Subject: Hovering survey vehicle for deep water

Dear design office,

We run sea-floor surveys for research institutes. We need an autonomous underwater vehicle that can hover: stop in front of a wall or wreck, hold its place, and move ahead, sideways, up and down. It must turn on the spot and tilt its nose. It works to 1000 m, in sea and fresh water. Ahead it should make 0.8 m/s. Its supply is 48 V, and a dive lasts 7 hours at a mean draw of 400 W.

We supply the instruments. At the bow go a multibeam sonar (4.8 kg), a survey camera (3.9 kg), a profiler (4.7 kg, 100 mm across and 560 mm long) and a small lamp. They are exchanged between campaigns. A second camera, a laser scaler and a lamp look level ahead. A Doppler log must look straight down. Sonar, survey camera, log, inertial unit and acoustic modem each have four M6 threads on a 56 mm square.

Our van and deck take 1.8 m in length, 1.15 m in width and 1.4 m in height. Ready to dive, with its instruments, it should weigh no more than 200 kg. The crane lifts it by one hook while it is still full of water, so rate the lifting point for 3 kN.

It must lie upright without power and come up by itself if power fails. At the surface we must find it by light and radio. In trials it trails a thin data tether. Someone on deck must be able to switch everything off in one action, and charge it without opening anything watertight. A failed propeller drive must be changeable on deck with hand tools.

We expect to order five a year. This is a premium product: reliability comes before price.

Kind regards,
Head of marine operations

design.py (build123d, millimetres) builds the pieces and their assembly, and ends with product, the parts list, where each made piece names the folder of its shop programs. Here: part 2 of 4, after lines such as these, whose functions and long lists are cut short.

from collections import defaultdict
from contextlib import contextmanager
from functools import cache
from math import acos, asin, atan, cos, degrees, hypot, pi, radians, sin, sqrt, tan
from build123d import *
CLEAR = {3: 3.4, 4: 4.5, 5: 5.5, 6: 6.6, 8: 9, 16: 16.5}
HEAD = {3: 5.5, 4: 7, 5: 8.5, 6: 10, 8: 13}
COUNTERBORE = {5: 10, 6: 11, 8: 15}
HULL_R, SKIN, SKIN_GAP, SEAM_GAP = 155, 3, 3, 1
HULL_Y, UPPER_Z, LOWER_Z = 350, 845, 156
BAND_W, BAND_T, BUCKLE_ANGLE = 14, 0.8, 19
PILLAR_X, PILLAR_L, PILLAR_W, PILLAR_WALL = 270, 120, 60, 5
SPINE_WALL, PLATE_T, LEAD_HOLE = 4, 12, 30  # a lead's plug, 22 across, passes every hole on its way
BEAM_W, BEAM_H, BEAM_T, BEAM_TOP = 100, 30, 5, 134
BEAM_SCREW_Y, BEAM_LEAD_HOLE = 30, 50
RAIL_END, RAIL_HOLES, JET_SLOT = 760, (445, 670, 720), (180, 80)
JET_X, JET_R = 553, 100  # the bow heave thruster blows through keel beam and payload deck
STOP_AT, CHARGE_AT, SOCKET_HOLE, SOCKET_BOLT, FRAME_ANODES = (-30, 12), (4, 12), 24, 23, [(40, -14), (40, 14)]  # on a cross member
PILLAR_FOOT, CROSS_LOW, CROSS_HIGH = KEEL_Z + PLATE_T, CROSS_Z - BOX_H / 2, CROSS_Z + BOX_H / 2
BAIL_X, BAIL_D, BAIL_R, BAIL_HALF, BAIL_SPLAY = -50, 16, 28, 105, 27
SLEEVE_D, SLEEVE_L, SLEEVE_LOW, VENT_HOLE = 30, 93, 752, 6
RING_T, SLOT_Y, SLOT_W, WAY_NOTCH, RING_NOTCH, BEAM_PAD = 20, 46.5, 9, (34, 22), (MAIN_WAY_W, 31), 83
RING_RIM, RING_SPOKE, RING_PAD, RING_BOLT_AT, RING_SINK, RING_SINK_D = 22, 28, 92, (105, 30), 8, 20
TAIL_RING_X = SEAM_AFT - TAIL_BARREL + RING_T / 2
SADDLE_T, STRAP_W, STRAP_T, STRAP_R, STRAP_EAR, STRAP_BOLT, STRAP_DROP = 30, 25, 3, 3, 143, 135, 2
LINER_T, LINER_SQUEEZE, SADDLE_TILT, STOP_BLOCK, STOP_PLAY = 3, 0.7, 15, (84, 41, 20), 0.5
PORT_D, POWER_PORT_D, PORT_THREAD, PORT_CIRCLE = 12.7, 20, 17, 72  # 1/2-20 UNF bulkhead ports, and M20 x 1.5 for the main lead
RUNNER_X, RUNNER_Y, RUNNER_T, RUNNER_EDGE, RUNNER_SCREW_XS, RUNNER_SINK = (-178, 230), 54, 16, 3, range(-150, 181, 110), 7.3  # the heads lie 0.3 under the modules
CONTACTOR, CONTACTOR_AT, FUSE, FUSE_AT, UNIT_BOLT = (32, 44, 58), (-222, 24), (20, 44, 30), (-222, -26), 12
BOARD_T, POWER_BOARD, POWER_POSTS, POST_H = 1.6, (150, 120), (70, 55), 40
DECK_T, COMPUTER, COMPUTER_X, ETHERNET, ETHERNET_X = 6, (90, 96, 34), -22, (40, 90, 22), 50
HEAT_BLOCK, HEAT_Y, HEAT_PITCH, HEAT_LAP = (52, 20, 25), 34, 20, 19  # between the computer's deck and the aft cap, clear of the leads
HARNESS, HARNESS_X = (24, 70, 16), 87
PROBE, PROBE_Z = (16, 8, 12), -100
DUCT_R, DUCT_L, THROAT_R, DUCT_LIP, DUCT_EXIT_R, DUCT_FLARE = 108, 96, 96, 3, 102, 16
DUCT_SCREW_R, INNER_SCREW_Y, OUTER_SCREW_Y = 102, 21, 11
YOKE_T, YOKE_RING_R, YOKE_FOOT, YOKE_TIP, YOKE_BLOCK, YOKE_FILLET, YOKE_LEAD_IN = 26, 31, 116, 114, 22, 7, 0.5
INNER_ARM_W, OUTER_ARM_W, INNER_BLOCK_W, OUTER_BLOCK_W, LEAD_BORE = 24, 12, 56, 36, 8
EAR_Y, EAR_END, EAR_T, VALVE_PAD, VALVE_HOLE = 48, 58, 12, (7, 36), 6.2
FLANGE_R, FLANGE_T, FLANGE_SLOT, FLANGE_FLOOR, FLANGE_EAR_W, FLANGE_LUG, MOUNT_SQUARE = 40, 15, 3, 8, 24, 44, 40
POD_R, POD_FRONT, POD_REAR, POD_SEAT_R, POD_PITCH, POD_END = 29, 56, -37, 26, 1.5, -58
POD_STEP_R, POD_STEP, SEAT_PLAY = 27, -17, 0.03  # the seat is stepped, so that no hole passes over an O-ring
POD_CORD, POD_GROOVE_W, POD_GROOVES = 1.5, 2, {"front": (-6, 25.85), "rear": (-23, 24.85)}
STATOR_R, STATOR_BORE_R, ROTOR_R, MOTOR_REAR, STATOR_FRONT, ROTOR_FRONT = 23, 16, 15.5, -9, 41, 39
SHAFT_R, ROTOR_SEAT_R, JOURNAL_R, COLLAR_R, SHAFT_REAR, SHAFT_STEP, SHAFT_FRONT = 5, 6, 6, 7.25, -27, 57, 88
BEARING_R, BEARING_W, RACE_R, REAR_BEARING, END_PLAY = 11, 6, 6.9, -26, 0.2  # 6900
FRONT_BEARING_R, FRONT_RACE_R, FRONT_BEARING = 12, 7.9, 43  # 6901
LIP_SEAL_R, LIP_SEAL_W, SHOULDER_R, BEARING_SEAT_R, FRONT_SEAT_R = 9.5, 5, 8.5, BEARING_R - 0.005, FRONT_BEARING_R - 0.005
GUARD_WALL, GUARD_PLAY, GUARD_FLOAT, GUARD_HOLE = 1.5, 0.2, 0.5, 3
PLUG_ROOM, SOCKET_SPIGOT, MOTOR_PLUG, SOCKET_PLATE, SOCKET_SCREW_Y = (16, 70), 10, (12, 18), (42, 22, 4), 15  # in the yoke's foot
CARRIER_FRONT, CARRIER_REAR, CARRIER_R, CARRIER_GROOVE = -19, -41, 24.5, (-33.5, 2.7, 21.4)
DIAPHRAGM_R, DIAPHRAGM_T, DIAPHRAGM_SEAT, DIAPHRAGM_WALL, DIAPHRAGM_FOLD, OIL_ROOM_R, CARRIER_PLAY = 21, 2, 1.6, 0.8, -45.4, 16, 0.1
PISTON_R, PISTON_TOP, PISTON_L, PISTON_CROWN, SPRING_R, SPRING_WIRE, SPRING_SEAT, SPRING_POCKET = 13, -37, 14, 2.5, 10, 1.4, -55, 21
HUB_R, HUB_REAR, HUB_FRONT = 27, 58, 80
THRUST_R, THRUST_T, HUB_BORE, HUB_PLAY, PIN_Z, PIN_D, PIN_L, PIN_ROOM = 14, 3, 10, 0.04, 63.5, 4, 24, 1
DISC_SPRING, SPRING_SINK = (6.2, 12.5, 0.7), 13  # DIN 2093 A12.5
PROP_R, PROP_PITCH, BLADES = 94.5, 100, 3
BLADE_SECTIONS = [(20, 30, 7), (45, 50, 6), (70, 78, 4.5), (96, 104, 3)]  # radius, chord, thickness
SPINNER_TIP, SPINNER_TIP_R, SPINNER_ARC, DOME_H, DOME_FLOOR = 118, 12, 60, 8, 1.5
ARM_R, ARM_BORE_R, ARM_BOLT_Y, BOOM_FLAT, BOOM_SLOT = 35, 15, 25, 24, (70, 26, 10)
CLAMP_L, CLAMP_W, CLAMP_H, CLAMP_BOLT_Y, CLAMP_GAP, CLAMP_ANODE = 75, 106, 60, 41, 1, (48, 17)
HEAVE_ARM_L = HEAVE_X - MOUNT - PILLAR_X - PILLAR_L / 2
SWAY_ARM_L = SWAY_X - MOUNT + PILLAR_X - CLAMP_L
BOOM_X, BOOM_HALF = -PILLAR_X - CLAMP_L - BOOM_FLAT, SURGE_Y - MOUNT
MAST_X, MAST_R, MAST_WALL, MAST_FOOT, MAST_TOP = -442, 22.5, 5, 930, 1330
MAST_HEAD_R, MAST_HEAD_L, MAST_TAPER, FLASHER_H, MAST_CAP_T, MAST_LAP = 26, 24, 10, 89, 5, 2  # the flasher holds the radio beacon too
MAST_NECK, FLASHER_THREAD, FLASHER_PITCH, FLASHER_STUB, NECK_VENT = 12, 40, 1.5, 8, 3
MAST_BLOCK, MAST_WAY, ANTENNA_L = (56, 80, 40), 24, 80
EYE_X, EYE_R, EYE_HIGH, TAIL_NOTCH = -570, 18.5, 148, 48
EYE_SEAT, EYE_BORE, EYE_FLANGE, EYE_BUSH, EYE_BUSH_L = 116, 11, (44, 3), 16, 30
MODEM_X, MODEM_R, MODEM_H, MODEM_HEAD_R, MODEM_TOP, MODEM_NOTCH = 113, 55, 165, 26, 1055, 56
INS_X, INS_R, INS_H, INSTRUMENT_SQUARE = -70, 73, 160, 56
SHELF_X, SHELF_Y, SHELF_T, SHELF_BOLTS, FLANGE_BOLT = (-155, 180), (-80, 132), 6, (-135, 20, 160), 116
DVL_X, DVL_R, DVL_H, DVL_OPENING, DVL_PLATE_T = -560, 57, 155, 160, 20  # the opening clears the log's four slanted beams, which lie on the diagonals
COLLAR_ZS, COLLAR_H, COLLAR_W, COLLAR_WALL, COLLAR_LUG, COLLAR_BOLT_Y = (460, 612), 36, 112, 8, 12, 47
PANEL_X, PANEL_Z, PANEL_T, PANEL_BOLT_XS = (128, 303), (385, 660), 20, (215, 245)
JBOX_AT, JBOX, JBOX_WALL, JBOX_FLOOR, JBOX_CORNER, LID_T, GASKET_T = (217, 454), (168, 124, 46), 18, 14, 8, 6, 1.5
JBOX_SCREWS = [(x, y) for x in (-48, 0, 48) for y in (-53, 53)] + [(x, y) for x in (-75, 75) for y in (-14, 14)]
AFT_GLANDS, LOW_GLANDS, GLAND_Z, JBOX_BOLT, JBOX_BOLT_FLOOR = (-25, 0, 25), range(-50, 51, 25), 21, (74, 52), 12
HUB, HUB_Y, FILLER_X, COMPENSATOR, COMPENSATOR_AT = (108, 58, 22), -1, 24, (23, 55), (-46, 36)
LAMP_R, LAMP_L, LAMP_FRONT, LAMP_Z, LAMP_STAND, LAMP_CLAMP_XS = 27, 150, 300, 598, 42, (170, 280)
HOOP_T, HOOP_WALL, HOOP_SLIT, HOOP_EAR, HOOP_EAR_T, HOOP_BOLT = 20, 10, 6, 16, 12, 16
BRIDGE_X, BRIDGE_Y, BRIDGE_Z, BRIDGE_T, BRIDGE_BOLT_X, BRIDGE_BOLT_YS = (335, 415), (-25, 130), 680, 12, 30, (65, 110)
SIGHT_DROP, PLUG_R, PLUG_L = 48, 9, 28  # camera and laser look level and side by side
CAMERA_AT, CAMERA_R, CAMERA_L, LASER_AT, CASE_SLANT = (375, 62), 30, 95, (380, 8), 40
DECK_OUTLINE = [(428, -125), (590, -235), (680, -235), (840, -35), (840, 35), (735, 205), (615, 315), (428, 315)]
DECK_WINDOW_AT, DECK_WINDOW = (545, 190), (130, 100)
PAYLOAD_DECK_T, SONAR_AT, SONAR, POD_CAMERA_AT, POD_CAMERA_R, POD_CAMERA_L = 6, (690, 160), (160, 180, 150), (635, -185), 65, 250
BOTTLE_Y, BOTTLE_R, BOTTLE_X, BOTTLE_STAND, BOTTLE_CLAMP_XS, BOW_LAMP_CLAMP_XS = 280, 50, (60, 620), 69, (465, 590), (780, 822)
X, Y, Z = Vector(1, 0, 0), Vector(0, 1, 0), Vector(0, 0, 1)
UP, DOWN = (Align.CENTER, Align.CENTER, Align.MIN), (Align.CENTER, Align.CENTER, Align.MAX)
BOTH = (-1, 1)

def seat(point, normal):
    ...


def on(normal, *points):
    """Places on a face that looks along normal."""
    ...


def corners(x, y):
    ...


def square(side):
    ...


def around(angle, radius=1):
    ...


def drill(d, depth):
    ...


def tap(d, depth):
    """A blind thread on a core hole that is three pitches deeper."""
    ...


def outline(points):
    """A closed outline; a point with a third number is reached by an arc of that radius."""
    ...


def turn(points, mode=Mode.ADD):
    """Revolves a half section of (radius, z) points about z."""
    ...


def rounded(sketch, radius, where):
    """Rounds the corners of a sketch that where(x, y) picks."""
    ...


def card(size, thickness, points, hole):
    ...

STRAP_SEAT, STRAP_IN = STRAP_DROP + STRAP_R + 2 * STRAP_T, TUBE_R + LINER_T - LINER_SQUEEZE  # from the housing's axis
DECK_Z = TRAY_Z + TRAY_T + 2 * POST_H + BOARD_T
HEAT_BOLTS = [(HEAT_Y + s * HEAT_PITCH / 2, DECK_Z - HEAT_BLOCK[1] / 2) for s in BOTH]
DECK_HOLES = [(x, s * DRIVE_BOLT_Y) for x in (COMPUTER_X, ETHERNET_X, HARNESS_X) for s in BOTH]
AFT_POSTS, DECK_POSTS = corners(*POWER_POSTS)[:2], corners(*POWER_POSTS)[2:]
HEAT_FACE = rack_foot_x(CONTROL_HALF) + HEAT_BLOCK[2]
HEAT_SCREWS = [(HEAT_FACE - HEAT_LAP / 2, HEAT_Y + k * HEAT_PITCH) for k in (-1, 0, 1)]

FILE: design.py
@cache
def make_computer_deck():
    """Its aft tongue takes the 18 W of computer and switch to the heat block; the fore one brings the harness plug within a hand's reach of the tube's mouth."""
    with BuildPart() as piece:
        with BuildSketch():
            RectangleRounded(*POWER_BOARD, 3)
            RectangleRounded(HARNESS_X + HARNESS[0] / 2, HARNESS[1], 3, align=(Align.MIN, Align.CENTER))
            with Locations((0, HEAT_Y)):
                RectangleRounded(HEAT_LAP - HEAT_FACE, HEAT_BLOCK[0], 3, align=(Align.MAX, Align.CENTER))
            with Locations(*DECK_POSTS):
                Circle(CLEAR[3] / 2, mode=Mode.SUBTRACT)
            with Locations(*DECK_HOLES, *HEAT_SCREWS):
                Circle(CLEAR[4] / 2, mode=Mode.SUBTRACT)
        extrude(amount=DECK_T)
    return piece.part


@cache
def make_heat_block():
    """z = 0 lies on the aft cap, and the computer's deck on its +y face. These faces and the computer's base are bare, with thermal paste."""
    width, height, length = HEAT_BLOCK
    with BuildPart() as piece:
        with Locations((HEAT_Y, DECK_Z - height / 2)):
            Box(width, height, length, align=UP)
        with on(Z, *[(*p, length) for p in HEAT_BOLTS]):
            drill(CLEAR[5], length)
        with on(Y, *[(y, DECK_Z, length - HEAT_LAP / 2) for _, y in HEAT_SCREWS]):
            tap(4, 11)
    return piece.part


# Thruster: an oil-filled pod with a frameless motor, which drives the propeller directly.
# A sprung piston behind a rolling diaphragm keeps the oil 0.2 to 0.4 bar above the sea. Of its stroke 4.7 cm3 lie inward and 2 outward;
# the 45 cm3 of oil shrink by 1.1 cm3 at 1000 m and 4 C, and grow by as much at 60 C.

POD_THREAD_END = -YOKE_T - 2.5
POD_SEAT = [(POD_SEAT_R - 1.2, POD_REAR), (POD_SEAT_R, POD_REAR + 1.2), (POD_SEAT_R, POD_STEP - 1), (POD_STEP_R, POD_STEP), (POD_STEP_R, 0), (POD_R, 0)]
POD_NOSE = [(POD_R, POD_FRONT - 12), (HUB_R, POD_FRONT)]
POD_BORE = [(STATOR_R + 0.6, POD_REAR), (STATOR_R, POD_REAR + 1.5), (STATOR_R, STATOR_FRONT), (STATOR_R - 2, STATOR_FRONT), (STATOR_R - 2, FRONT_BEARING - 1),
            (FRONT_BEARING_R + 0.5, FRONT_BEARING - 1), (FRONT_SEAT_R, FRONT_BEARING - 0.7), (FRONT_SEAT_R, FRONT_BEARING + BEARING_W), (SHOULDER_R, FRONT_BEARING + BEARING_W)]
POD_SEAL_BORE = [(LIP_SEAL_R + 0.4, POD_FRONT), (LIP_SEAL_R, POD_FRONT - 0.8), (LIP_SEAL_R, POD_FRONT - LIP_SEAL_W), (SHOULDER_R, POD_FRONT - LIP_SEAL_W)]
POD_RELIEF_R = POD_SEAT_R - 1.1


def groove(z, width, radius):
    turn([(radius, z), (POD_R, z), (POD_R, z + width), (radius, z + width)], Mode.SUBTRACT)


@cache
def make_thruster_pod():
    with BuildPart() as piece:
        turn([*POD_SEAT, *POD_NOSE, *POD_SEAL_BORE, *POD_BORE[::-1]])
        groove(POD_THREAD_END, 0.5 - YOKE_T - POD_THREAD_END, POD_RELIEF_R)
        for z, radius in POD_GROOVES.values():
            groove(z, POD_GROOVE_W, radius)
        with on(-X, (-POD_R, 0, -YOKE_T / 2)):
            drill(LEAD_BORE, POD_R / 2)
        with on(Y, (0, POD_R, -YOKE_T / 2)):  # the fill valve's nose keys the pod here
            drill(VALVE_HOLE, POD_R / 2)
    return piece.part


CARRIER_OUTSIDE = [(STATOR_R - 0.5, CARRIER_FRONT), (STATOR_R - 0.02, CARRIER_FRONT - 1), (STATOR_R - 0.02, POD_REAR), (CARRIER_R, POD_REAR), (CARRIER_R, CARRIER_REAR)]
CARRIER_BORE = [(BEARING_R + 0.5, CARRIER_FRONT), (BEARING_SEAT_R, CARRIER_FRONT - 0.5), (BEARING_SEAT_R, REAR_BEARING - END_PLAY), (SHOULDER_R, REAR_BEARING - END_PLAY)]
CARRIER_ROOM = [(DIAPHRAGM_R, CARRIER_REAR), (DIAPHRAGM_R, CARRIER_REAR + DIAPHRAGM_SEAT), (OIL_ROOM_R, CARRIER_REAR + DIAPHRAGM_SEAT), (OIL_ROOM_R, REAR_BEARING - 3), (SHOULDER_R, REAR_BEARING - 3)]


@cache
def make_bearing_carrier():
    with BuildPart() as piece:
        turn([*CARRIER_OUTSIDE, *CARRIER_ROOM, *CARRIER_BORE[::-1]])
        groove(*CARRIER_GROOVE)
    return piece.part


GUARD_BORE_R, GUARD_FRONT = STATOR_BORE_R + GUARD_PLAY, MOTOR_REAR - GUARD_FLOAT
GUARD_OUTSIDE = [(GUARD_BORE_R + GUARD_WALL, GUARD_FRONT), (GUARD_BORE_R + GUARD_WALL, CARRIER_FRONT + GUARD_WALL), (STATOR_R - GUARD_PLAY, CARRIER_FRONT + GUARD_WALL), (STATOR_R - GUARD_PLAY, CARRIER_FRONT)]


@cache
def make_wire_guard():
    """Shuts the stator's wires into a ring room, away from rotor, shaft and bearing carrier. Oil passes by two holes."""
    with BuildPart() as piece:
        turn([(GUARD_BORE_R, GUARD_FRONT), *GUARD_OUTSIDE, (GUARD_BORE_R, CARRIER_FRONT)])
        for side in BOTH:
            with on(Y * side, (0, side * STATOR_R, -YOKE_T / 2)):
                drill(GUARD_HOLE, STATOR_R)
    return piece.part


POD_CAP_MOUTH, POD_CAP_VENT, POD_CAP_RELIEF, SPANNER_HOLE, SPANNER_R = -YOKE_T, 4, (POD_SEAT_R + 0.2, 3), 5, 21
POD_CAP_OUTSIDE = [(POD_R - 3, POD_END), (POD_R, POD_END + 3, -3), (POD_R, POD_CAP_MOUTH)]
POD_CAP_SHOULDER, POD_CAP_FLOOR = CARRIER_REAR - CARRIER_PLAY, SPRING_SEAT + 1
POD_CAP_ROOM = [(OIL_ROOM_R, POD_CAP_SHOULDER), (OIL_ROOM_R, POD_CAP_FLOOR), (SPRING_POCKET / 2, POD_CAP_FLOOR), (SPRING_POCKET / 2, SPRING_SEAT), (0, SPRING_SEAT)]


@cache
def make_pod_cap():
    """Clamps the yoke against the pod's shoulder, and the diaphragm's rim against the bearing carrier."""
    relief_r, relief_w = POD_CAP_RELIEF
    with BuildPart() as piece:
        turn([(0, POD_END), *POD_CAP_OUTSIDE, (POD_SEAT_R, POD_CAP_MOUTH), (POD_SEAT_R, POD_CAP_SHOULDER + relief_w), (relief_r, POD_CAP_SHOULDER + relief_w), (relief_r, POD_CAP_SHOULDER), *POD_CAP_ROOM])
        with on(-Z, (0, 0, POD_END)):  # the sea reaches the piston, and a pin gauges the oil's reserve
            drill(POD_CAP_VENT, 10)
        with on(-Z, *[(0, s * SPANNER_R, POD_END) for s in BOTH]):
            drill(SPANNER_HOLE, 5)
    return piece.part


PISTON_END, SPRING_TOP = PISTON_TOP - PISTON_L, PISTON_TOP - PISTON_CROWN
PISTON_OUTSIDE = [(PISTON_R - 1, PISTON_TOP), (PISTON_R, PISTON_TOP - 1, 1), (PISTON_R, PISTON_END)]


@cache
def make_compensator_piston():
    with BuildPart() as piece:
        turn([(0, PISTON_TOP), *PISTON_OUTSIDE, (0, PISTON_END)])
        with on(-Z, (0, 0, PISTON_END)):
            drill(SPRING_POCKET, PISTON_L - PISTON_CROWN)
    return piece.part


SHAFT_AFT = [(SHAFT_R - 0.5, SHAFT_REAR), (SHAFT_R, SHAFT_REAR + 0.5), (SHAFT_R, REAR_BEARING + BEARING_W), (ROTOR_SEAT_R - 0.3, REAR_BEARING + BEARING_W),
             (ROTOR_SEAT_R - 0.02, REAR_BEARING + BEARING_W + 0.5), (ROTOR_SEAT_R - 0.02, ROTOR_FRONT), (COLLAR_R, ROTOR_FRONT)]
NOSE_R = (HUB_BORE - HUB_PLAY) / 2
SHAFT_FORE = [(NOSE_R - 0.5, SHAFT_FRONT), (NOSE_R, SHAFT_FRONT - 1.5), (NOSE_R, SHAFT_STEP), (JOURNAL_R - 0.3, SHAFT_STEP), (JOURNAL_R, SHAFT_STEP - 1),
              (JOURNAL_R, FRONT_BEARING), (COLLAR_R, FRONT_BEARING)]
SHAFT_THREAD = 12


@cache
def make_propeller_shaft():
    with BuildPart() as piece:
        turn([(0, SHAFT_REAR), *SHAFT_AFT, *SHAFT_FORE[::-1], (0, SHAFT_FRONT)])
        with on(Z, (0, 0, SHAFT_FRONT)):
            tap(6, SHAFT_THREAD)
        with on(X, (SHAFT_R, 0, PIN_Z)):
            drill(PIN_D, 2 * SHAFT_R)
    return piece.part


@cache
def make_thrust_collar():
    """On the shaft's shoulder. It takes the thrust and the screw's clamp, so that the drive pin carries torque only."""
    with BuildPart() as piece:
        Cylinder(THRUST_R, THRUST_T, align=UP)
        with on(Z, (0, 0, THRUST_T)):
            drill(HUB_BORE, THRUST_T)
    return piece.part


HUB_SEAT, PIN_SLOT_L, PIN_SLOT_FLOOR = SHAFT_STEP + THRUST_T, PIN_L + PIN_D, PIN_Z + PIN_D / 2 + PIN_ROOM


def propeller(hand):
    """Three broad Kaplan blades of constant pitch. The hub seats on the thrust collar; its slot fits the drive pin's flanks and clears its crown."""
    middle = (HUB_REAR + HUB_FRONT) / 2
    with BuildPart() as blade:
        for radius, chord, thickness in BLADE_SECTIONS:
            with BuildSketch(Plane.YZ.offset(radius)):
                with Locations((0, middle)):
                    Ellipse(chord / 2, thickness / 2, rotation=hand * degrees(atan(PROP_PITCH / (2 * pi * radius))))
        loft()
        Cylinder(PROP_R, DUCT_L, align=UP, mode=Mode.INTERSECT)
    with BuildPart() as piece:
        with Locations((0, 0, HUB_REAR)):
            Cylinder(HUB_R, HUB_FRONT - HUB_REAR, align=UP)
        with PolarLocations(0, BLADES, -90):
            add(blade.part)
        with on(Z, (0, 0, HUB_FRONT)):
            drill(HUB_BORE, HUB_FRONT)
        with on(-Z, (0, 0, HUB_REAR)):
            drill(2 * THRUST_R + 2, HUB_SEAT - HUB_REAR)
        with BuildSketch(Plane.XY.offset(HUB_REAR)):
            SlotOverall(PIN_SLOT_L, PIN_D)
        extrude(amount=PIN_SLOT_FLOOR - HUB_REAR, mode=Mode.SUBTRACT)
    return piece.part


@cache
def make_propeller_right():
    return propeller(1)


@cache
def make_propeller_left():
    return propeller(-1)


SPINNER = [(HUB_R, HUB_FRONT), (HUB_R, HUB_FRONT + 4), (SPINNER_TIP_R, SPINNER_TIP, -SPINNER_ARC)]
SPINNER_BORE = (2 * SHAFT_R + 0.2, SHAFT_FRONT - HUB_FRONT + 2)


@cache
def make_spinner():
    with BuildPart() as piece:
        turn([(0, HUB_FRONT), *SPINNER, (0, SPINNER_TIP)])
        with on(-Z, (0, 0, HUB_FRONT)):
            drill(CLEAR[6], SPINNER_TIP)
            drill(*SPINNER_BORE)
    return piece.part


DOME = [(SPRING_SINK / 2 + 1, DOME_H), (SPINNER_TIP_R, 1, 9), (SPINNER_TIP_R, 0)]


@cache
def make_spinner_tip():
    """A domed washer that sinks the propeller's screw and its disc spring."""
    with BuildPart() as piece:
        turn([(0, DOME_H), *DOME, (0, 0)])
        with on(Z, (0, 0, DOME_H)):
            drill(CLEAR[6], DOME_H)
            drill(SPRING_SINK, DOME_H - DOME_FLOOR)
    return piece.part


DUCT_INLET_OUT = [(DUCT_R - DUCT_LIP, 0), (DUCT_R, DUCT_LIP, -DUCT_LIP)]
DUCT_INLET_IN = [(THROAT_R + DUCT_LIP, 0), (THROAT_R, DUCT_LIP, DUCT_LIP)]
DUCT_EXIT_OUT = [(DUCT_R - 2, DUCT_L), (DUCT_R, DUCT_L - 2, 2)]
DUCT_EXIT_IN = [(DUCT_EXIT_R, DUCT_L), (THROAT_R, DUCT_L - DUCT_FLARE, -(DUCT_FLARE**2 + (DUCT_EXIT_R - THROAT_R) ** 2) / (2 * (DUCT_EXIT_R - THROAT_R)))]
DUCT_SCREWS = [(way * sqrt(DUCT_SCREW_R**2 - y**2), s * y) for way, y in ((-1, INNER_SCREW_Y), (1, OUTER_SCREW_Y)) for s in BOTH]


def backward(line):
    """The same line from its other end."""
    arcs = [(-p[2],) if len(p) == 3 else () for p in line]
    return [(*p[:2], *arc) for p, arc in zip(line[::-1], [(), *arcs[:0:-1]])]


@cache
def make_duct():
    with BuildPart() as piece:
        turn([*DUCT_INLET_OUT, *backward(DUCT_EXIT_OUT), *DUCT_EXIT_IN, *backward(DUCT_INLET_IN)])
        with on(-Z, *DUCT_SCREWS):
            tap(5, 17)
    return piece.part


YOKE_BORE = [(POD_STEP_R + YOKE_LEAD_IN, 0), (POD_STEP_R + SEAT_PLAY, SEAT_PLAY - YOKE_LEAD_IN), (POD_STEP_R + SEAT_PLAY, POD_STEP - 0.5), (POD_SEAT_R + SEAT_PLAY, POD_STEP - 1.5),
             (POD_SEAT_R + SEAT_PLAY, -YOKE_T)]


@cache
def make_thruster_yoke():
    """A ring round the pod, with two struts that carry the duct. The motor's wires run in oil through the thick one, whose bore widens to a room for their plug and slack."""
    half, pad = VALVE_PAD
    flank = around(90 - degrees(atan(half / pad) + acos(YOKE_RING_R / hypot(half, pad))), YOKE_RING_R)
    with BuildPart() as piece:
        with BuildSketch() as plan:
            add(outline([(-half, pad), (-flank.X, flank.Y), (0, -YOKE_RING_R, -YOKE_RING_R), (flank.X, flank.Y, -YOKE_RING_R), (half, pad)]))
            for end, arm, block in ((-YOKE_FOOT, INNER_ARM_W, INNER_BLOCK_W), (YOKE_TIP, OUTER_ARM_W, OUTER_BLOCK_W)):
                with Locations((end / 2, 0)):
                    Rectangle(abs(end), arm)
                with Locations((end - YOKE_BLOCK / 2 * end / abs(end), 0)):
                    RectangleRounded(YOKE_BLOCK, block, 3)
            with Locations((EAR_T / 2 - YOKE_FOOT, 0)):
                RectangleRounded(EAR_T, 2 * EAR_END, 2)
            rounded(plan, YOKE_FILLET, lambda x, y: abs(abs(y) - (INNER_ARM_W if x < 0 else OUTER_ARM_W) / 2) < 0.001)
            rounded(plan, 6.5, lambda x, y: abs(x + YOKE_FOOT - EAR_T) < 0.001 and abs(y) < EAR_Y)
        extrude(amount=-YOKE_T)
        turn([(0, 0), *YOKE_BORE, (0, -YOKE_T)], Mode.SUBTRACT)
        with on(-Z, *[(*p, -YOKE_T) for p in DUCT_SCREWS]):
            drill(CLEAR[5], YOKE_T)
            drill(COUNTERBORE[5], 6)
        with on(-X, (-YOKE_FOOT, 0, -YOKE_T / 2)):
            drill(LEAD_BORE, YOKE_FOOT)
            CounterSinkHole(PLUG_ROOM[0] / 2, PLUG_ROOM[0] / 2 + YOKE_LEAD_IN, PLUG_ROOM[1], 90)
        with on(-X, (PLUG_ROOM[1] - YOKE_FOOT, 0, -YOKE_T / 2)):
            CounterSinkHole(LEAD_BORE / 2, PLUG_ROOM[0] / 2 - 0.25, LEAD_BORE, 118)  # the drill's point
        with on(-X, *[(-YOKE_FOOT, s * SOCKET_SCREW_Y, -YOKE_T / 2) for s in BOTH]):
            tap(4, 9.5)
        with on(-X, *[(-YOKE_FOOT, s * EAR_Y, -YOKE_T / 2) for s in BOTH]):
            drill(CLEAR[8], EAR_T)
        with on(X, (YOKE_TIP, 0, -YOKE_T / 2)):
            tap(5, 12)
        with on(Y, (0, pad, -YOKE_T / 2)):
            drill(6, pad)
    return piece.part


FLANGE_SLOT_W, LUG_HOLE = YOKE_T + 0.1, 10


@cache
def make_thruster_flange():
    """z = 0 is screwed to the mount. A slot takes the yoke's foot, whose two screws lie outside pod and duct, and a window its socket."""
    with BuildPart() as piece:
        with BuildSketch() as plan:
            Circle(FLANGE_R)
            SlotOverall(2 * EAR_END, FLANGE_EAR_W)
            SlotCenterPoint((0, -FLANGE_LUG / 2), (0, -FLANGE_LUG), FLANGE_EAR_W)
            rounded(plan, 6, lambda x, y: abs(hypot(x, y) - FLANGE_R) < 0.001)
            SlotOverall(SOCKET_PLATE[0] + 2, SOCKET_PLATE[1] + 2, mode=Mode.SUBTRACT)
        extrude(amount=FLANGE_T)
        with Locations((0, 0, FLANGE_T)):
            Box(3 * EAR_END, FLANGE_SLOT_W, FLANGE_SLOT, align=DOWN, mode=Mode.SUBTRACT)
        for d, points in ((LEAD_HOLE, [(0, 0)]), (LUG_HOLE, [(0, -FLANGE_LUG)]), (8, [(s * EAR_Y, 0) for s in BOTH]), (CLEAR[6], square(MOUNT_SQUARE))):
            with on(-Z, *points):
                drill(d, FLANGE_T)
        with on(Z, *[(*p, FLANGE_T) for p in square(MOUNT_SQUARE)]):
            drill(COUNTERBORE[6], FLANGE_T - FLANGE_FLOOR)
    return piece.part


def thick_tube(length):
    Cylinder(ARM_R, length, align=UP)
    Cylinder(ARM_BORE_R, length, align=UP, mode=Mode.SUBTRACT)


ARM_FLOOR = 42


@cache
def make_heave_arm():
    with BuildPart() as piece:
        thick_tube(HEAVE_ARM_L)
        with on(Z, *[(s * ARM_BOLT_Y, 0, HEAVE_ARM_L) for s in BOTH]):
            drill(CLEAR[6], HEAVE_ARM_L)
            drill(COUNTERBORE[6], HEAVE_ARM_L - ARM_FLOOR)
        with on(Z, *[(*p, HEAVE_ARM_L) for p in square(MOUNT_SQUARE)]):
            tap(6, 14)
    return piece.part


@cache
def make_sway_arm():
    with BuildPart() as piece:
        thick_tube(SWAY_ARM_L)
        with on(Z, *[(*p, SWAY_ARM_L) for p in square(MOUNT_SQUARE)]):
            drill(CLEAR[6], SWAY_ARM_L)
    return piece.part


BOOM_FLOOR = 14


@cache
def make_surge_boom():
    """Along z; its flat, toward +x, lies on the pillar clamp."""
    with BuildPart() as piece:
        thick_tube(2 * BOOM_HALF)
        with Locations((BOOM_FLAT, 0, BOOM_HALF)):
            Box(ARM_R, 2 * ARM_R, CLAMP_W + 2, align=(Align.MIN, Align.CENTER, Align.CENTER), mode=Mode.SUBTRACT)
        with BuildSketch(Plane.YZ):  # long enough for a plug to turn into the bore
            with Locations((0, BOOM_HALF)):
                RectangleRounded(*BOOM_SLOT, rotation=90)
        extrude(amount=BOOM_FLAT, mode=Mode.SUBTRACT)
        with on(-X, *[(-ARM_R, y, BOOM_HALF + z) for y, z in square(MOUNT_SQUARE)]):
            drill(CLEAR[6], 2 * ARM_R)
            drill(COUNTERBORE[6], ARM_R - BOOM_FLOOR)
        for way, z in ((-1, 0), (1, 2 * BOOM_HALF)):
            with on(Z * way, *[(*p, z) for p in square(MOUNT_SQUARE)]):
                tap(6, 14)
    return piece.part


CLAMP_FLOOR = 34


@cache
def make_pillar_clamp():
    """Half of a clamp round the aft pillar; each half screws into the other."""
    with BuildPart() as piece:
        with BuildSketch() as plan:
            with Locations((CLAMP_GAP / 2, 0)):
                Rectangle(CLAMP_L - CLAMP_GAP / 2, CLAMP_W, align=(Align.MIN, Align.CENTER))
            rounded(plan, 3, lambda x, y: x > CLAMP_GAP)
            SlotOverall(PILLAR_L, PILLAR_W, mode=Mode.SUBTRACT)
        extrude(amount=CLAMP_H / 2, both=True)
        with on(X, (CLAMP_L, 0, 0)):
            drill(LEAD_HOLE, CLAMP_L)
        with on(X, *[(CLAMP_L, *p) for p in square(MOUNT_SQUARE)]):
            tap(6, 17)
        with on(Y, (CLAMP_ANODE[0], CLAMP_W / 2, CLAMP_ANODE[1])):
            tap(5, 12)
        with on(X, (CLAMP_L, CLAMP_BOLT_Y, 0)):
            drill(CLEAR[8], CLAMP_L)
            drill(COUNTERBORE[8], CLAMP_L - CLAMP_FLOOR)
        with on(-X, (CLAMP_GAP / 2, -CLAMP_BOLT_Y, 0)):
            tap(8, 18)
    return piece.part


# Mast and navigation brackets

MAST_L = MAST_TOP - MAST_FOOT - MAST_CAP_T - FLASHER_H + MAST_LAP - MAST_NECK


@cache
def make_mast():
    with BuildPart() as piece:
        Cylinder(MAST_R, MAST_L, align=UP)
        Cylinder(MAST_R - MAST_WALL, MAST_L, align=UP, mode=Mode.SUBTRACT)
        with on(Y, (0, MAST_R, MAST_L - ANTENNA_L - VENT_HOLE)):  # lets the air out under the antenna
            drill(VENT_HOLE, MAST_R)
    return piece.part


MAST_HEAD = [(MAST_R + 1, MAST_NECK - MAST_HEAD_L), (MAST_HEAD_R, MAST_NECK - MAST_HEAD_L + MAST_TAPER), (MAST_HEAD_R, MAST_NECK)]
MAST_SOCKET_R, NECK_RELIEF_R, NECK_RELIEF = MAST_R + 0.1, FLASHER_THREAD / 2 + 0.2, MAST_NECK - FLASHER_STUB
MAST_HEAD_BORE = [(MAST_SOCKET_R, MAST_HEAD[0][1]), (MAST_SOCKET_R, 0), (NECK_RELIEF_R, 0), (NECK_RELIEF_R, NECK_RELIEF)]
MAST_CAP = [(MAST_HEAD_R - 1, MAST_CAP_T), (MAST_HEAD_R, MAST_CAP_T - 1), (MAST_HEAD_R, 0)]


@cache
def make_mast_head():
    """Cemented onto the mast's end, which is z = 0. The flasher screws into its M40 x 1.5 by hand, and comes off for a new cell."""
    with BuildPart() as piece:
        turn([*MAST_HEAD, (FLASHER_THREAD / 2, MAST_NECK), (FLASHER_THREAD / 2, NECK_RELIEF), *MAST_HEAD_BORE[::-1]])
        with on(Y, (0, MAST_HEAD_R, NECK_RELIEF / 2)):  # floods the room under the flasher
            drill(NECK_VENT, MAST_HEAD_R)
    return piece.part


@cache
def make_mast_cap():
    with BuildPart() as piece:
        turn([(0, MAST_CAP_T), *MAST_CAP, (MAST_SOCKET_R, 0), (MAST_SOCKET_R, MAST_LAP), (0, MAST_LAP)])
    return piece.part


MAST_STEP, MAST_BACK = 6, MAST_X - TAIL_RING_X - RING_T / 2


@cache
def make_mast_foot():
    """The mast stands on z = 0; the -x face is screwed to the tail's ring frame."""
    length, width, height = MAST_BLOCK
    with BuildPart() as piece:
        with BuildSketch(Plane.XY.offset(-MAST_STEP)):
            with Locations((length / 2 - MAST_BACK, 0)):
                RectangleRounded(length, width, 3)
        extrude(amount=height)
        with on(Z, (0, 0, height - MAST_STEP)):
            drill(2 * MAST_R + 0.2, height - MAST_STEP)
            drill(MAST_WAY, height)
        bolt_z = UPPER_Z + RING_BOLT_AT[0] - MAST_FOOT
        with on(-X, *[(-MAST_BACK, s * RING_BOLT_AT[1], bolt_z) for s in BOTH]):
            tap(6, 14)
        with on(Y, (0, width / 2, bolt_z - 10)):
            drill(5, width / 2)
    return piece.part

@cache
def make_instrument_shelf():
    """In the starboard hull; y runs from the hull's axis toward its beam."""
    with BuildPart() as piece:
        with BuildSketch():
            with Locations((SHELF_X[0], SHELF_Y[0])):
                RectangleRounded(SHELF_X[1] - SHELF_X[0], SHELF_Y[1] - SHELF_Y[0], 12, align=Align.MIN)
            with Locations(*[(x, FLANGE_BOLT) for x in SHELF_BOLTS], *[(x + u, v) for x in (INS_X, MODEM_X) for u, v in square(INSTRUMENT_SQUARE)]):
                Circle(CLEAR[6] / 2, mode=Mode.SUBTRACT)
            with Locations(((INS_X + INS_R + MODEM_X - MODEM_R) / 2, 0)):
                SlotOverall(120, 36, rotation=90, mode=Mode.SUBTRACT)
        extrude(amount=SHELF_T)
    return piece.part


DVL_BACK = TAIL_RING_X - RING_T / 2 - DVL_X


@cache
def make_log_bracket():
    """The Doppler log hangs under the origin; the +x edge is screwed to the tail's ring frame."""
    ear = RING_BOLT_AT[0] + 12
    with BuildPart() as piece:
        with BuildSketch() as plan:
            Polygon((DVL_BACK, -ear), (DVL_BACK, ear), (DVL_BACK - 28, ear), (-45, 45), (-45, -45), (DVL_BACK - 28, -ear), align=None)
            rounded(plan, 10, lambda x, y: x < DVL_BACK - 1)
            Circle(LEAD_HOLE / 2, mode=Mode.SUBTRACT)
        extrude(amount=DVL_PLATE_T)
        with on(Z, *[(*p, DVL_PLATE_T) for p in square(INSTRUMENT_SQUARE)]):
            drill(CLEAR[6], DVL_PLATE_T)
        with on(X, *[(DVL_BACK, s * RING_BOLT_AT[0], DVL_PLATE_T / 2) for s in BOTH]):
            tap(6, 17)
    return piece.part


# Instruments on the front pillar

NOSE = (PILLAR_L - PILLAR_W) / 2


@cache
def make_collar_block():
    """About the pillar's axis; it takes the pillar's aft part, and the panel on its side."""
    back = -PILLAR_L / 2 - 12
    with BuildPart() as piece:
        with BuildSketch() as plan:
            with Locations((back, 0)):
                Rectangle(NOSE - CLAMP_GAP - back, COLLAR_W, align=(Align.MIN, Align.CENTER))
            rounded(plan, 8, lambda x, y: x < 0)
            SlotOverall(PILLAR_L, PILLAR_W, mode=Mode.SUBTRACT)
        extrude(amount=COLLAR_H / 2, both=True)
        with on(X, *[(NOSE - CLAMP_GAP, s * COLLAR_BOLT_Y, 0) for s in BOTH]):
            tap(6, 14)
        with on(-Y, *[(x - PILLAR_X, -COLLAR_W / 2, 0) for x in PANEL_BOLT_XS]):
            tap(6, 14)
    return piece.part


@cache
def make_collar_cap():
    """About the centre of the pillar's round nose."""
    with BuildPart() as piece:
        with BuildSketch() as plan:
            Circle(PILLAR_W / 2 + COLLAR_WALL)
            RectangleRounded(2 * COLLAR_LUG, COLLAR_W, 2)
            rounded(plan, 5.5, lambda x, y: abs(x - COLLAR_LUG) < 0.001 and abs(y) < COLLAR_BOLT_Y)
            Circle(PILLAR_W / 2, mode=Mode.SUBTRACT)
            split(bisect_by=Plane.YZ)
        extrude(amount=COLLAR_H / 2, both=True)
        with on(X, *[(COLLAR_LUG, s * COLLAR_BOLT_Y, 0) for s in BOTH]):
            drill(CLEAR[6], COLLAR_LUG)
    return piece.part


PANEL_BOLTS = [(x, z) for x in PANEL_BOLT_XS for z in COLLAR_ZS]
LAMP_BOLTS = [(x, LAMP_Z + s * HOOP_BOLT) for x in LAMP_CLAMP_XS for s in BOTH]
PANEL_SINK = 12


@cache
def make_instrument_panel():
    """x and y are the vehicle's x and z, from the panel's lower aft corner; +z is its outer face."""
    with BuildPart() as piece:
        with BuildSketch():
            RectangleRounded(PANEL_X[1] - PANEL_X[0], PANEL_Z[1] - PANEL_Z[0], 5, align=Align.MIN)
        extrude(amount=PANEL_T)
        for way, bolts in ((1, PANEL_BOLTS), (-1, LAMP_BOLTS)):
            with on(Z * way, *[(x - PANEL_X[0], z - PANEL_Z[0], PANEL_T * (way > 0)) for x, z in bolts]):
                drill(CLEAR[6], PANEL_T)
                drill(COUNTERBORE[6], PANEL_SINK)
        with on(Z, *[(JBOX_AT[0] + x - PANEL_X[0], JBOX_AT[1] + z - PANEL_Z[0], PANEL_T) for x, z in corners(*JBOX_BOLT)]):
            drill(5, PANEL_T)
        with on(Z, (JBOX_AT[0] + COMPENSATOR_AT[0] - PANEL_X[0], JBOX_AT[1] + COMPENSATOR_AT[1] - PANEL_Z[0], PANEL_T)):  # for the box's compensator
            drill(2 * COMPENSATOR[0] + 2, PANEL_T)
    return piece.part


def box_plan(hollow, holes=True):
    with BuildSketch() as plan:
        Rectangle(*JBOX[:2])
        chamfer(plan.vertices(), JBOX_CORNER)
        if hollow:
            RectangleRounded(JBOX[0] - 2 * JBOX_WALL, JBOX[1] - 2 * JBOX_WALL, 9, mode=Mode.SUBTRACT)
        if holes:
            with Locations(*JBOX_SCREWS):
                Circle(CLEAR[5] / 2, mode=Mode.SUBTRACT)
    return plan.sketch


HUB_BOLTS = [(0, HUB_Y + s * UNIT_BOLT) for s in BOTH]
FILLER_AT = seat((FILLER_X, JBOX[1] / 2, JBOX[2] - JBOX_FLOOR), Y)
GLAND_AT = [seat((-JBOX[0] / 2, y, GLAND_Z), -X) for y in AFT_GLANDS] + [seat((x, -JBOX[1] / 2, GLAND_Z), -Y) for x in LOW_GLANDS]


@cache
def make_junction_box():
    """Shares the payload lead out. Its 240 cm3 of oil shrink by 5.5 at depth; the compensator has 15 each way, at 0.3 bar above the sea."""
    with BuildPart() as piece:
        extrude(box_plan(False, False), JBOX_FLOOR)
        extrude(box_plan(True, False), JBOX[2])
        with Locations(*GLAND_AT):
            drill(PORT_D, JBOX_WALL)
        with Locations(FILLER_AT):
            drill(6, JBOX_WALL)
        with on(-Z, COMPENSATOR_AT):
            drill(PORT_D, JBOX_FLOOR)
        with on(Z, *[(*p, JBOX_FLOOR) for p in HUB_BOLTS]):
            tap(4, 9)
        with on(Z, *[(*p, JBOX[2]) for p in JBOX_SCREWS]):
            tap(5, 12)
        with on(Z, *[(*p, JBOX[2]) for p in corners(*JBOX_BOLT)]):  # its own screws, outside the gasket's land
            drill(CLEAR[5], JBOX[2])
            drill(COUNTERBORE[5], JBOX[2] - JBOX_BOLT_FLOOR)
    return piece.part


@cache
def make_box_gasket():
    with BuildPart() as piece:
        extrude(box_plan(True), GASKET_T)
    return piece.part


@cache
def make_box_lid():
    with BuildPart() as piece:
        extrude(box_plan(False), LID_T)
    return piece.part


def hoop_screw(radius):
    return radius + HOOP_WALL + HOOP_EAR / 2, HOOP_SLIT / 2 + HOOP_EAR_T


def hoop(radius, stand):
    """A slit ring on a foot toward -y, drawn shut by a screw through its ears."""
    x, y = hoop_screw(radius)
    with BuildPart() as piece:
        with BuildSketch() as plan:
            Circle(radius + HOOP_WALL)
            Rectangle(2 * HOOP_BOLT + 16, stand, align=(Align.CENTER, Align.MAX))
            Rectangle(x + HOOP_EAR / 2, 2 * y, align=(Align.MIN, Align.CENTER))
            rounded(plan, 3, lambda u, v: abs(Vector(u, v).length - radius - HOOP_WALL) < 0.001 and abs(v) > 1)
            Circle(radius, mode=Mode.SUBTRACT)
            Rectangle(2 * x, HOOP_SLIT, align=(Align.MIN, Align.CENTER), mode=Mode.SUBTRACT)
        extrude(amount=HOOP_T / 2, both=True)
        with on(Y, (x, y, 0)):
            drill(CLEAR[5], y)
            drill(5, 2 * y)
        with on(-Y, *[(s * HOOP_BOLT, -stand, 0) for s in BOTH]):
            tap(6, 14)
    return piece.part


@cache
def make_lamp_clamp():
    return hoop(LAMP_R, LAMP_STAND)


@cache
def make_bottle_clamp():
    return hoop(BOTTLE_R, BOTTLE_STAND)


BRIDGE_BOLTS = [(x + s * UNIT_BOLT, y) for x, y in (CAMERA_AT, LASER_AT) for s in BOTH]


@cache
def make_camera_bridge():
    """Hangs under the fore cross member; z = 0 is the underside of its shelf."""
    (back, front), (left, right), top = BRIDGE_X, BRIDGE_Y, CROSS_LOW - BRIDGE_Z
    low, ear, tongue = (Align.MIN,) * 3, BRIDGE_BOLT_YS[0] - 20, PILLAR_X + BRIDGE_BOLT_X - 14
    with BuildPart() as piece:
        with Locations((back, left, 0)):
            Box(front - back, right - left, BRIDGE_T + 4, align=low)
            Box(BRIDGE_T, right - left, top - 12, align=low)
        with Locations((back, left, -8), (back, right - BRIDGE_T, -8)):
            Box(front - back + 4, BRIDGE_T, 56, align=low)
        with Locations((back, ear, 0)):
            Box(BRIDGE_T, right - ear, top, align=low)
        with Locations((tongue, ear, top - BRIDGE_T)):
            Box(back - tongue, right - ear, BRIDGE_T, align=low)
        with on(Z, *[(PILLAR_X + BRIDGE_BOLT_X, y, top) for y in BRIDGE_BOLT_YS]):
            drill(CLEAR[6], BRIDGE_T)
        with on(-Z, *BRIDGE_BOLTS):
            drill(CLEAR[5], BRIDGE_T + 4)
    return piece.part


DECK_RAIL_BOLTS = [(x, s * BEAM_SCREW_Y) for x in (RAIL_HOLES[0], RAIL_HOLES[-1]) for s in BOTH]
DECK_TOP_BOLTS = [(x + u, y + v) for x, y in (SONAR_AT, POD_CAMERA_AT) for u, v in square(INSTRUMENT_SQUARE)] + [(x, s * HOOP_BOLT) for x in BOW_LAMP_CLAMP_XS for s in BOTH]
DECK_UNDER_BOLTS = [(x, BOTTLE_Y + s * HOOP_BOLT) for x in BOTTLE_CLAMP_XS for s in BOTH]


@cache
def make_payload_deck():
    with BuildPart() as piece:
        with BuildSketch() as plan:
            Polygon(*DECK_OUTLINE, align=None)
            fillet(plan.vertices(), 20)
            with Locations((JET_X, 0)):
                Circle(JET_R, mode=Mode.SUBTRACT)
            with Locations(DECK_WINDOW_AT):
                RectangleRounded(*DECK_WINDOW, 20, mode=Mode.SUBTRACT)
            with Locations(*DECK_RAIL_BOLTS, *DECK_TOP_BOLTS, *DECK_UNDER_BOLTS):
                Circle(CLEAR[6] / 2, mode=Mode.SUBTRACT)
        extrude(amount=PAYLOAD_DECK_T)
    return piece.part



def hexagon(across, height, z=0, mode=Mode.ADD):
    with BuildSketch() as section:
        RegularPolygon(across / 2, 6, major_radius=False)
    extrude(Plane.XY.offset(z) * section.sketch, height, mode=mode)


@cache
def make_screw(d, length):
    with BuildPart() as piece:
        turn([(0, -length), (d / 2, -length), (d / 2, 0), (HEAD[d] / 2, 0), (HEAD[d] / 2, 0.9 * d), (0.45 * HEAD[d], d), (0, d)])
        hexagon(0.8 * d, d, 0.45 * d, Mode.SUBTRACT)
    return piece.part


RUNNER_SCREW_HEAD = 6.72
RUNNER_SCREW_SUNK = (RUNNER_SINK - RUNNER_SCREW_HEAD) / 2


@cache
def make_runner_screw():
    r = RUNNER_SCREW_HEAD / 2
    with BuildPart() as piece:
        turn([(0, -10), (1.5, -10), (1.5, 1.5 - r), (r, 0), (0, 0)])
        hexagon(2, -1.1, mode=Mode.SUBTRACT)
    return piece.part


@cache
def make_skin_screw():
    with BuildPart() as piece:
        turn([(0, -16), (0.4, -16), (2.1, -12.6), (2.1, 0), (4, 0), (4, 2), (2.6, 3.5), (0, 3.5)])
    return piece.part


@cache
def make_rod(d, length):
    with BuildPart() as piece:
        Cylinder(d / 2, length, align=DOWN)
    return piece.part


NUTS = {5: (8, 4.7, 6.3), 6: (10, 5.2, 7), 8: (13, 6.8, 9.2), 16: (24, 14.8, 19.6)}  # across flats, hexagon, with the nylon ring


@cache
def make_nut(d):
    across, height, top = NUTS[d]
    with BuildPart() as piece:
        hexagon(across, height)
        Cylinder(0.45 * across, top, align=UP)
        Cylinder(d / 2, top, align=UP, mode=Mode.SUBTRACT)
    return piece.part


@cache
def make_ring(inner, outer, low, high):
    with BuildPart() as piece:
        turn([(inner, low), (outer, low), (outer, high), (inner, high)] if inner else [(0, low), (outer, low), (outer, high), (0, high)])
    return piece.part


@cache
def make_o_ring(bore, cord):
    with BuildPart() as piece:
        Torus((bore + cord) / 2, cord / 2)
    return piece.part


@cache
def make_diaphragm():
    """At mid stroke: its fold rolls between the piston and the cap's bore, with the oil toward +z."""
    rim, fold, wall, middle = CARRIER_REAR + DIAPHRAGM_SEAT, (OIL_ROOM_R - PISTON_R) / 2, DIAPHRAGM_WALL, (OIL_ROOM_R + PISTON_R) / 2
    sea = [(DIAPHRAGM_R, rim - DIAPHRAGM_T), (OIL_ROOM_R, rim - DIAPHRAGM_T), (OIL_ROOM_R, DIAPHRAGM_FOLD), (middle, DIAPHRAGM_FOLD - fold, fold), (PISTON_R, DIAPHRAGM_FOLD, fold),
           (PISTON_R, PISTON_TOP - 1), (PISTON_R - 1, PISTON_TOP, -1), (0, PISTON_TOP)]
    oil = [(0, PISTON_TOP + wall), (PISTON_R - 1, PISTON_TOP + wall), (PISTON_R + wall, PISTON_TOP - 1, 1 + wall), (PISTON_R + wall, DIAPHRAGM_FOLD),
           (middle, DIAPHRAGM_FOLD - fold + wall, wall - fold), (OIL_ROOM_R - wall, DIAPHRAGM_FOLD, wall - fold), (OIL_ROOM_R - wall, rim), (DIAPHRAGM_R, rim)]
    with BuildPart() as piece:
        turn(sea + oil)
    return piece.part


@cache
def make_fill_valve():
    with BuildPart() as piece:
        Cylinder(3, VALVE_STEM, align=DOWN)
        hexagon(10, 6)
    return piece.part


@cache
def make_compensator():
    radius, length = COMPENSATOR
    with BuildPart() as piece:
        turn([(0, -PORT_STEM), (PORT_D / 2, -PORT_STEM), (PORT_D / 2, 0), (radius, 0), (radius, length - 3), (radius - 3, length), (0, length)])
    return piece.part


@cache
def make_strap_liner():
    with BuildPart() as piece:
        add(make_ring(STRAP_IN - LINER_T, STRAP_IN, -STRAP_W / 2, STRAP_W / 2))
        split(bisect_by=Plane.XZ)
    return piece.part


@cache
def make_button_anode():
    with BuildPart() as piece:
        turn([(2.75, 0), (12, 0), (12, 12), (10, 14), (5, 14), (5, 10), (2.75, 10)])
    return piece.part


def bail_clamp(radius, height, screw_xs, head):
    """A ring on the bail's leg, with the heads and nuts of the screws that draw it shut."""
    with BuildPart() as piece:
        Cylinder(radius, height, align=UP)
        with on(Y, *[(x, 0, height / 2) for x in screw_xs]):
            Cylinder(head / 2, 2 * radius)
        Cylinder(BAIL_D / 2, height, align=UP, mode=Mode.SUBTRACT)
    return piece.part


@cache
def make_bail_anode():
    """One of its two halves."""
    with BuildPart() as piece:
        add(bail_clamp(15, 16, (-12, 12), 7))
        split(bisect_by=Plane.XZ.offset(-0.25), keep=Keep.BOTTOM)
    return piece.part


@cache
def make_bail_clip():
    return bail_clamp(12, 7, (-13,), 6)


CONNECTOR_L, CONNECTOR_STEM, SHORT_STEM, PORT_STEM, VALVE_STEM, POWER_L, POWER_R = 50, 45, 15, 13, 12, 62, 14
SOCKET_FLANGE, SOCKET_TAIL, KEY_R, KEY_SEAT, KEY_L = (30, 62, 8), 12, 8, 10, 70


@cache
def make_connector(stem, body=CONNECTOR_L, bore=0):
    """A wet-mate bulkhead connector with its plug and locking sleeve; a short one is a gland or vent plug."""
    with BuildPart() as piece:
        turn([(0, -stem), (5, -stem), (5, -PORT_STEM), (PORT_D / 2, -PORT_STEM), (PORT_D / 2, 0), (8, 0), (8, body - 2), (6, body), (0, body)])
        hexagon(19, 8)
        if body == CONNECTOR_L:
            with Locations((0, 0, 14)):
                Cylinder(11, 24, align=UP)
        if bore:
            with on(Z, (0, 0, body)):
                drill(bore, body + stem)
    return piece.part


@cache
def make_thruster_socket():
    """A flanged wet-mate connector with its plug and locking sleeve; its spigot carries the O-ring."""
    (length, width, thickness), r = SOCKET_PLATE, PLUG_ROOM[0] / 2 - 0.03
    with BuildPart() as piece:
        with BuildSketch():
            SlotOverall(length, width)
            with Locations(*[(s * SOCKET_SCREW_Y, 0) for s in BOTH]):
                Circle(CLEAR[4] / 2, mode=Mode.SUBTRACT)
        extrude(amount=thickness)
        turn([(0, -SOCKET_SPIGOT), (r - 0.5, -SOCKET_SPIGOT), (r, 1 - SOCKET_SPIGOT), (r, 0), (8, 0), (8, CONNECTOR_L - 2), (6, CONNECTOR_L), (0, CONNECTOR_L)])
        with Locations((0, 0, 14)):
            Cylinder(11, 24, align=UP)
        add(make_motor_plug(), mode=Mode.SUBTRACT)
    return piece.part


@cache
def make_motor_plug():
    """Latched into the socket's spigot; two flats key it."""
    d, length = MOTOR_PLUG
    with BuildPart() as piece:
        with BuildSketch():
            Circle(d / 2)
            Rectangle(d - 3, d, mode=Mode.INTERSECT)
        extrude(amount=-SOCKET_SPIGOT - length)
    return piece.part


@cache
def make_power_connector():
    r = POWER_PORT_D / 2
    with BuildPart() as piece:
        turn([(0, -CONNECTOR_STEM), (r - 2, -CONNECTOR_STEM), (r - 2, -PORT_STEM), (r, -PORT_STEM), (r, 0), (POWER_R, 0), (POWER_R, POWER_L - 2), (POWER_R - 2, POWER_L), (0, POWER_L)])
        hexagon(30, 10)
        with Locations((0, 0, 16)):
            Cylinder(POWER_R + 2, 24, align=UP)
    return piece.part


def potted_socket(radius, height, pocket=False):
    """Potted solid on a flange, with its lead moulded in below."""
    with BuildPart() as piece:
        add(card(SOCKET_FLANGE[:2], SOCKET_FLANGE[2], [(0, s * SOCKET_BOLT) for s in BOTH], CLEAR[5]))
        Cylinder(radius, height, align=UP)
        Cylinder(6, SOCKET_TAIL, align=DOWN)
        if pocket:
            with on(Z, (0, 0, height)):
                drill(2 * KEY_R + 0.4, height - KEY_SEAT)
    return piece.part


@cache
def make_stop_switch():
    return potted_socket(14, 30, pocket=True)


@cache
def make_charge_socket():
    return potted_socket(11, CONNECTOR_L)


@cache
def make_stop_key():
    with BuildPart() as piece:
        with Locations((0, 0, KEY_SEAT)):
            Cylinder(KEY_R, KEY_L, align=UP)
        with on(X, (0, 0, KEY_SEAT + KEY_L - KEY_R)):
            Cylinder(6, 44)
    return piece.part


@cache
def make_post(height, stud):
    with BuildPart() as piece:
        hexagon(5.5, height)
        Cylinder(1.5, stud, align=DOWN)
        with on(Z, (0, 0, height)):
            drill(3, 8)
    return piece.part


@cache
def make_unit(length, width, height, bolt, corner=3):
    """A boxed unit that stands on two M4 threads."""
    with BuildPart() as piece:
        with BuildSketch():
            RectangleRounded(length, width, corner)
        extrude(amount=height)
        with on(-Z, *[(0, s * bolt, 0) for s in BOTH]):
            drill(4, 10)
    return piece.part


@cache
def make_block(length, width, height):
    """A potted unit that two M4 screws go through."""
    return card((length, width), height, [(0, s * UNIT_BOLT) for s in BOTH], CLEAR[4])


@cache
def make_flasher():
    with BuildPart() as piece:
        Cylinder(MAST_R, FLASHER_H, align=UP)
        Cylinder(FLASHER_THREAD / 2, FLASHER_STUB, align=DOWN)
        with Locations((0, 0, -FLASHER_STUB)):  # the coin slot in the cell's lid
            Box(20, 2, 3, mode=Mode.SUBTRACT)
    return piece.part


@cache
def make_leak_probe():
    return card(PROBE[:2], PROBE[2], [(0, 0)], CLEAR[3])


@cache
def make_band():
    """Its ends meet under the buckle."""
    with BuildPart() as piece:
        add(make_ring(HULL_R, HULL_R + BAND_T, -BAND_W / 2, BAND_W / 2))
        with Locations((HULL_R, 0, 0)):
            Box(BAND_W, 2, 2 * BAND_W, mode=Mode.SUBTRACT)
    return piece.part


@cache
def make_buckle():
    """On a band about z, at its +x side."""
    r = HULL_R + BAND_T
    with BuildPart() as piece:
        with Locations((r + 2, 0, 0)):
            Box(8, 30, BAND_W)
        with on(Y, (r + 7, -18, 0)):
            Cylinder(5, 40, align=UP)
        Cylinder(r, 2 * BAND_W, mode=Mode.SUBTRACT)
    return piece.part


EYE_END = -EYE_SEAT - 13


@cache
def make_eye_bolt():
    with BuildPart() as piece:
        turn([(0, EYE_END), (4, EYE_END), (4, EYE_SEAT), (12, EYE_SEAT), (12, EYE_SEAT + 6), (6, EYE_HIGH - EYE_R), (0, EYE_HIGH - EYE_R)])
        with on(X, (0, 0, EYE_HIGH)):
            Torus(EYE_R, 3.5)
    return piece.part


def mounting_threads(way):
    with on(Z * way, *square(INSTRUMENT_SQUARE)):
        drill(6, 14)


def plug(point, normal):
    """An instrument's socket with its lead's plug."""
    with on(normal, Vector(point) - normal * 2):
        Cylinder(PLUG_R, PLUG_L + 2, align=UP)


@cache
def make_modem():
    top = MODEM_TOP - UPPER_Z + BEAM_W / 2
    with BuildPart() as piece:
        turn([(0, 0), (MODEM_R, 0), (MODEM_R, MODEM_H), (MODEM_HEAD_R, MODEM_H + 12), (MODEM_HEAD_R, top - 4), (MODEM_HEAD_R - 4, top, -4), (0, top)])
        plug((MODEM_R, 0, BEAM_W / 2), X)
        mounting_threads(-1)
    return piece.part


@cache
def make_inertial_unit():
    with BuildPart() as piece:
        turn([(0, 0), (INS_R, 0), (INS_R, 15), (INS_R - 5, 15), (INS_R - 5, INS_H - 8), (INS_R - 13, INS_H, -8), (0, INS_H)])
        plug(around(45, INS_R - 5) + Z * BEAM_W / 2, around(45))
        mounting_threads(-1)
    return piece.part


@cache
def make_doppler_log():
    with BuildPart() as piece:
        turn([(0, 0), (0, -DVL_H), (20, -DVL_H), (DVL_R, 17 - DVL_H), (DVL_R, 0)])
        plug((0, 0, 0), Z)
        mounting_threads(1)
    return piece.part


@cache
def make_lamp():
    """Shines along +z from z = 0."""
    with BuildPart() as piece:
        turn([(0, -LAMP_L), (LAMP_R - 6, -LAMP_L), (LAMP_R, 6 - LAMP_L), (LAMP_R, 0), (LAMP_R - 5, 0), (LAMP_R - 6, -3), (0, -3)])
        plug((0, 0, -LAMP_L), -Z)
    return piece.part


def camera_body(radius, length, drop):
    """A barrel along x under z = 0, with a bezel on six screws round its port."""
    with on(X, (-length / 2, 0, -drop)):
        Cylinder(radius, length, align=UP)
    with on(X, (length / 2, 0, -drop)):
        drill(1.3 * radius, 4)
        with PolarLocations(0.83 * radius, 6):
            Cylinder(radius / 12, 2, align=UP)
    plug((-length / 2, radius / 2, -drop), -X)


@cache
def make_camera():
    with BuildPart() as piece:
        camera_body(CAMERA_R, CAMERA_L, SIGHT_DROP)
        Box(44, 24, 22, align=DOWN)
        with on(Z, *[(s * UNIT_BOLT, 0, 0) for s in BOTH]):
            drill(5, 12)
    return piece.part


@cache
def make_laser_scaler():
    """The case hangs aslant; its two barrels point along x, as the camera does, 335 above the payload deck."""
    with BuildPart() as piece:
        Box(40, 24, 45, align=DOWN)
        with Locations((4, 0, -56)):
            Box(76, 40, 38, rotation=(0, CASE_SLANT, 0))
        with on(X, *[(38, s * 12, -SIGHT_DROP) for s in BOTH]):
            Cylinder(7, 38, align=DOWN)
            drill(8, 2)
        plug((0, -12, -20), -Y)
        with on(Z, *[(s * UNIT_BOLT, 0, 0) for s in BOTH]):
            drill(5, 12)
    return piece.part


@cache
def make_survey_camera():
    with BuildPart() as piece:
        camera_body(POD_CAMERA_R, POD_CAMERA_L, POD_CAMERA_R + 16)
        Box(76, 76, 32, align=DOWN)
        mounting_threads(1)
    return piece.part


@cache
def make_sonar():
    length, width, height = SONAR
    with BuildPart() as piece:
        with BuildSketch(Plane.XZ) as side:
            Rectangle(length, height, align=(Align.CENTER, Align.MAX))
            rounded(side, 70, lambda x, z: x > 0 and z < -1)
        extrude(amount=width / 2, both=True)
        fillet([e for e in piece.edges() if abs(e.center().Y) > width / 2 - 1 and e.center().Z < -1], 10)
        plug((-length / 2, 0, -height / 2), -X)
        mounting_threads(1)
    return piece.part


@cache
def make_profiler():
    length = BOTTLE_X[1] - BOTTLE_X[0]
    with BuildPart() as piece:
        Cylinder(BOTTLE_R, length, align=UP)
        fillet(piece.edges().filter_by(GeomType.CIRCLE), 15)
        plug((0, 0, length), Z)
    return piece.part


# Where each copy sits, and the order in which it goes in

AT, JOINS, ORDER, TURNING, NEST = defaultdict(list), [], [], {}, []
POSE = Rot(0, 0, -90)


def spot(at, *point):
    """A point in a copy's own frame, as the vehicle sees it."""
    return (at * Pos(*point)).position


def heading(at, way):
    return spot(at, way) - at.position


def posed(vector):
    return [round(v, 4) + 0 for v in spot(POSE, vector)]


def steps():
    return NEST[-1] if NEST else ORDER


def put(name, *places, way=Z, travel=100, **words):
    """Adds copies of a piece, which come from way in their own frame, and gives their names."""
    names, ways = [], defaultdict(list)
    for at in places:
        AT[name].append(POSE * at)
        names.append(f"{name}-{len(AT[name])}")
        ways[tuple(posed(heading(at, way)))].append(names[-1])
    steps().extend({"put": copies, "from": list(direction), "travel": travel, **words} for direction, copies in ways.items())
    return names


@contextmanager
def group(name, way, travel, before=None):
    """What is built on the bench first, and then comes from way; before is a move ahead of that one, outward."""
    NEST.append([])
    yield
    built = NEST.pop()
    route = {"path": [posed(way * travel), posed(before)]} if before else {"from": posed(way), "travel": travel}
    steps().extend([{"group": name, "steps": built}, {"put": ["@" + name], **route}])


def join(kind, ones, others):
    JOINS.extend([a, b, kind] for a in ones for b in others)


def unit(first, second, at, **words):
    """The two parts of one bought unit, which go in together."""
    names = put(first, at, **words) + put(second, at, **words)
    steps().pop()
    steps()[-1]["put"] = names
    return names


def screws(d, length, at, normal, points, washer=None, lock=None, sunk=0):
    places = [at * seat(p, normal) for p in points]
    washers = put(washer[0], *places, travel=10) if washer else []
    name = f"Screw M{d}x{length}" + (f" with {lock}" if lock else "")
    return washers + put(name, *[p * Pos(0, 0, washer[1] if washer else 0) for p in places], travel=length + sunk + 2)
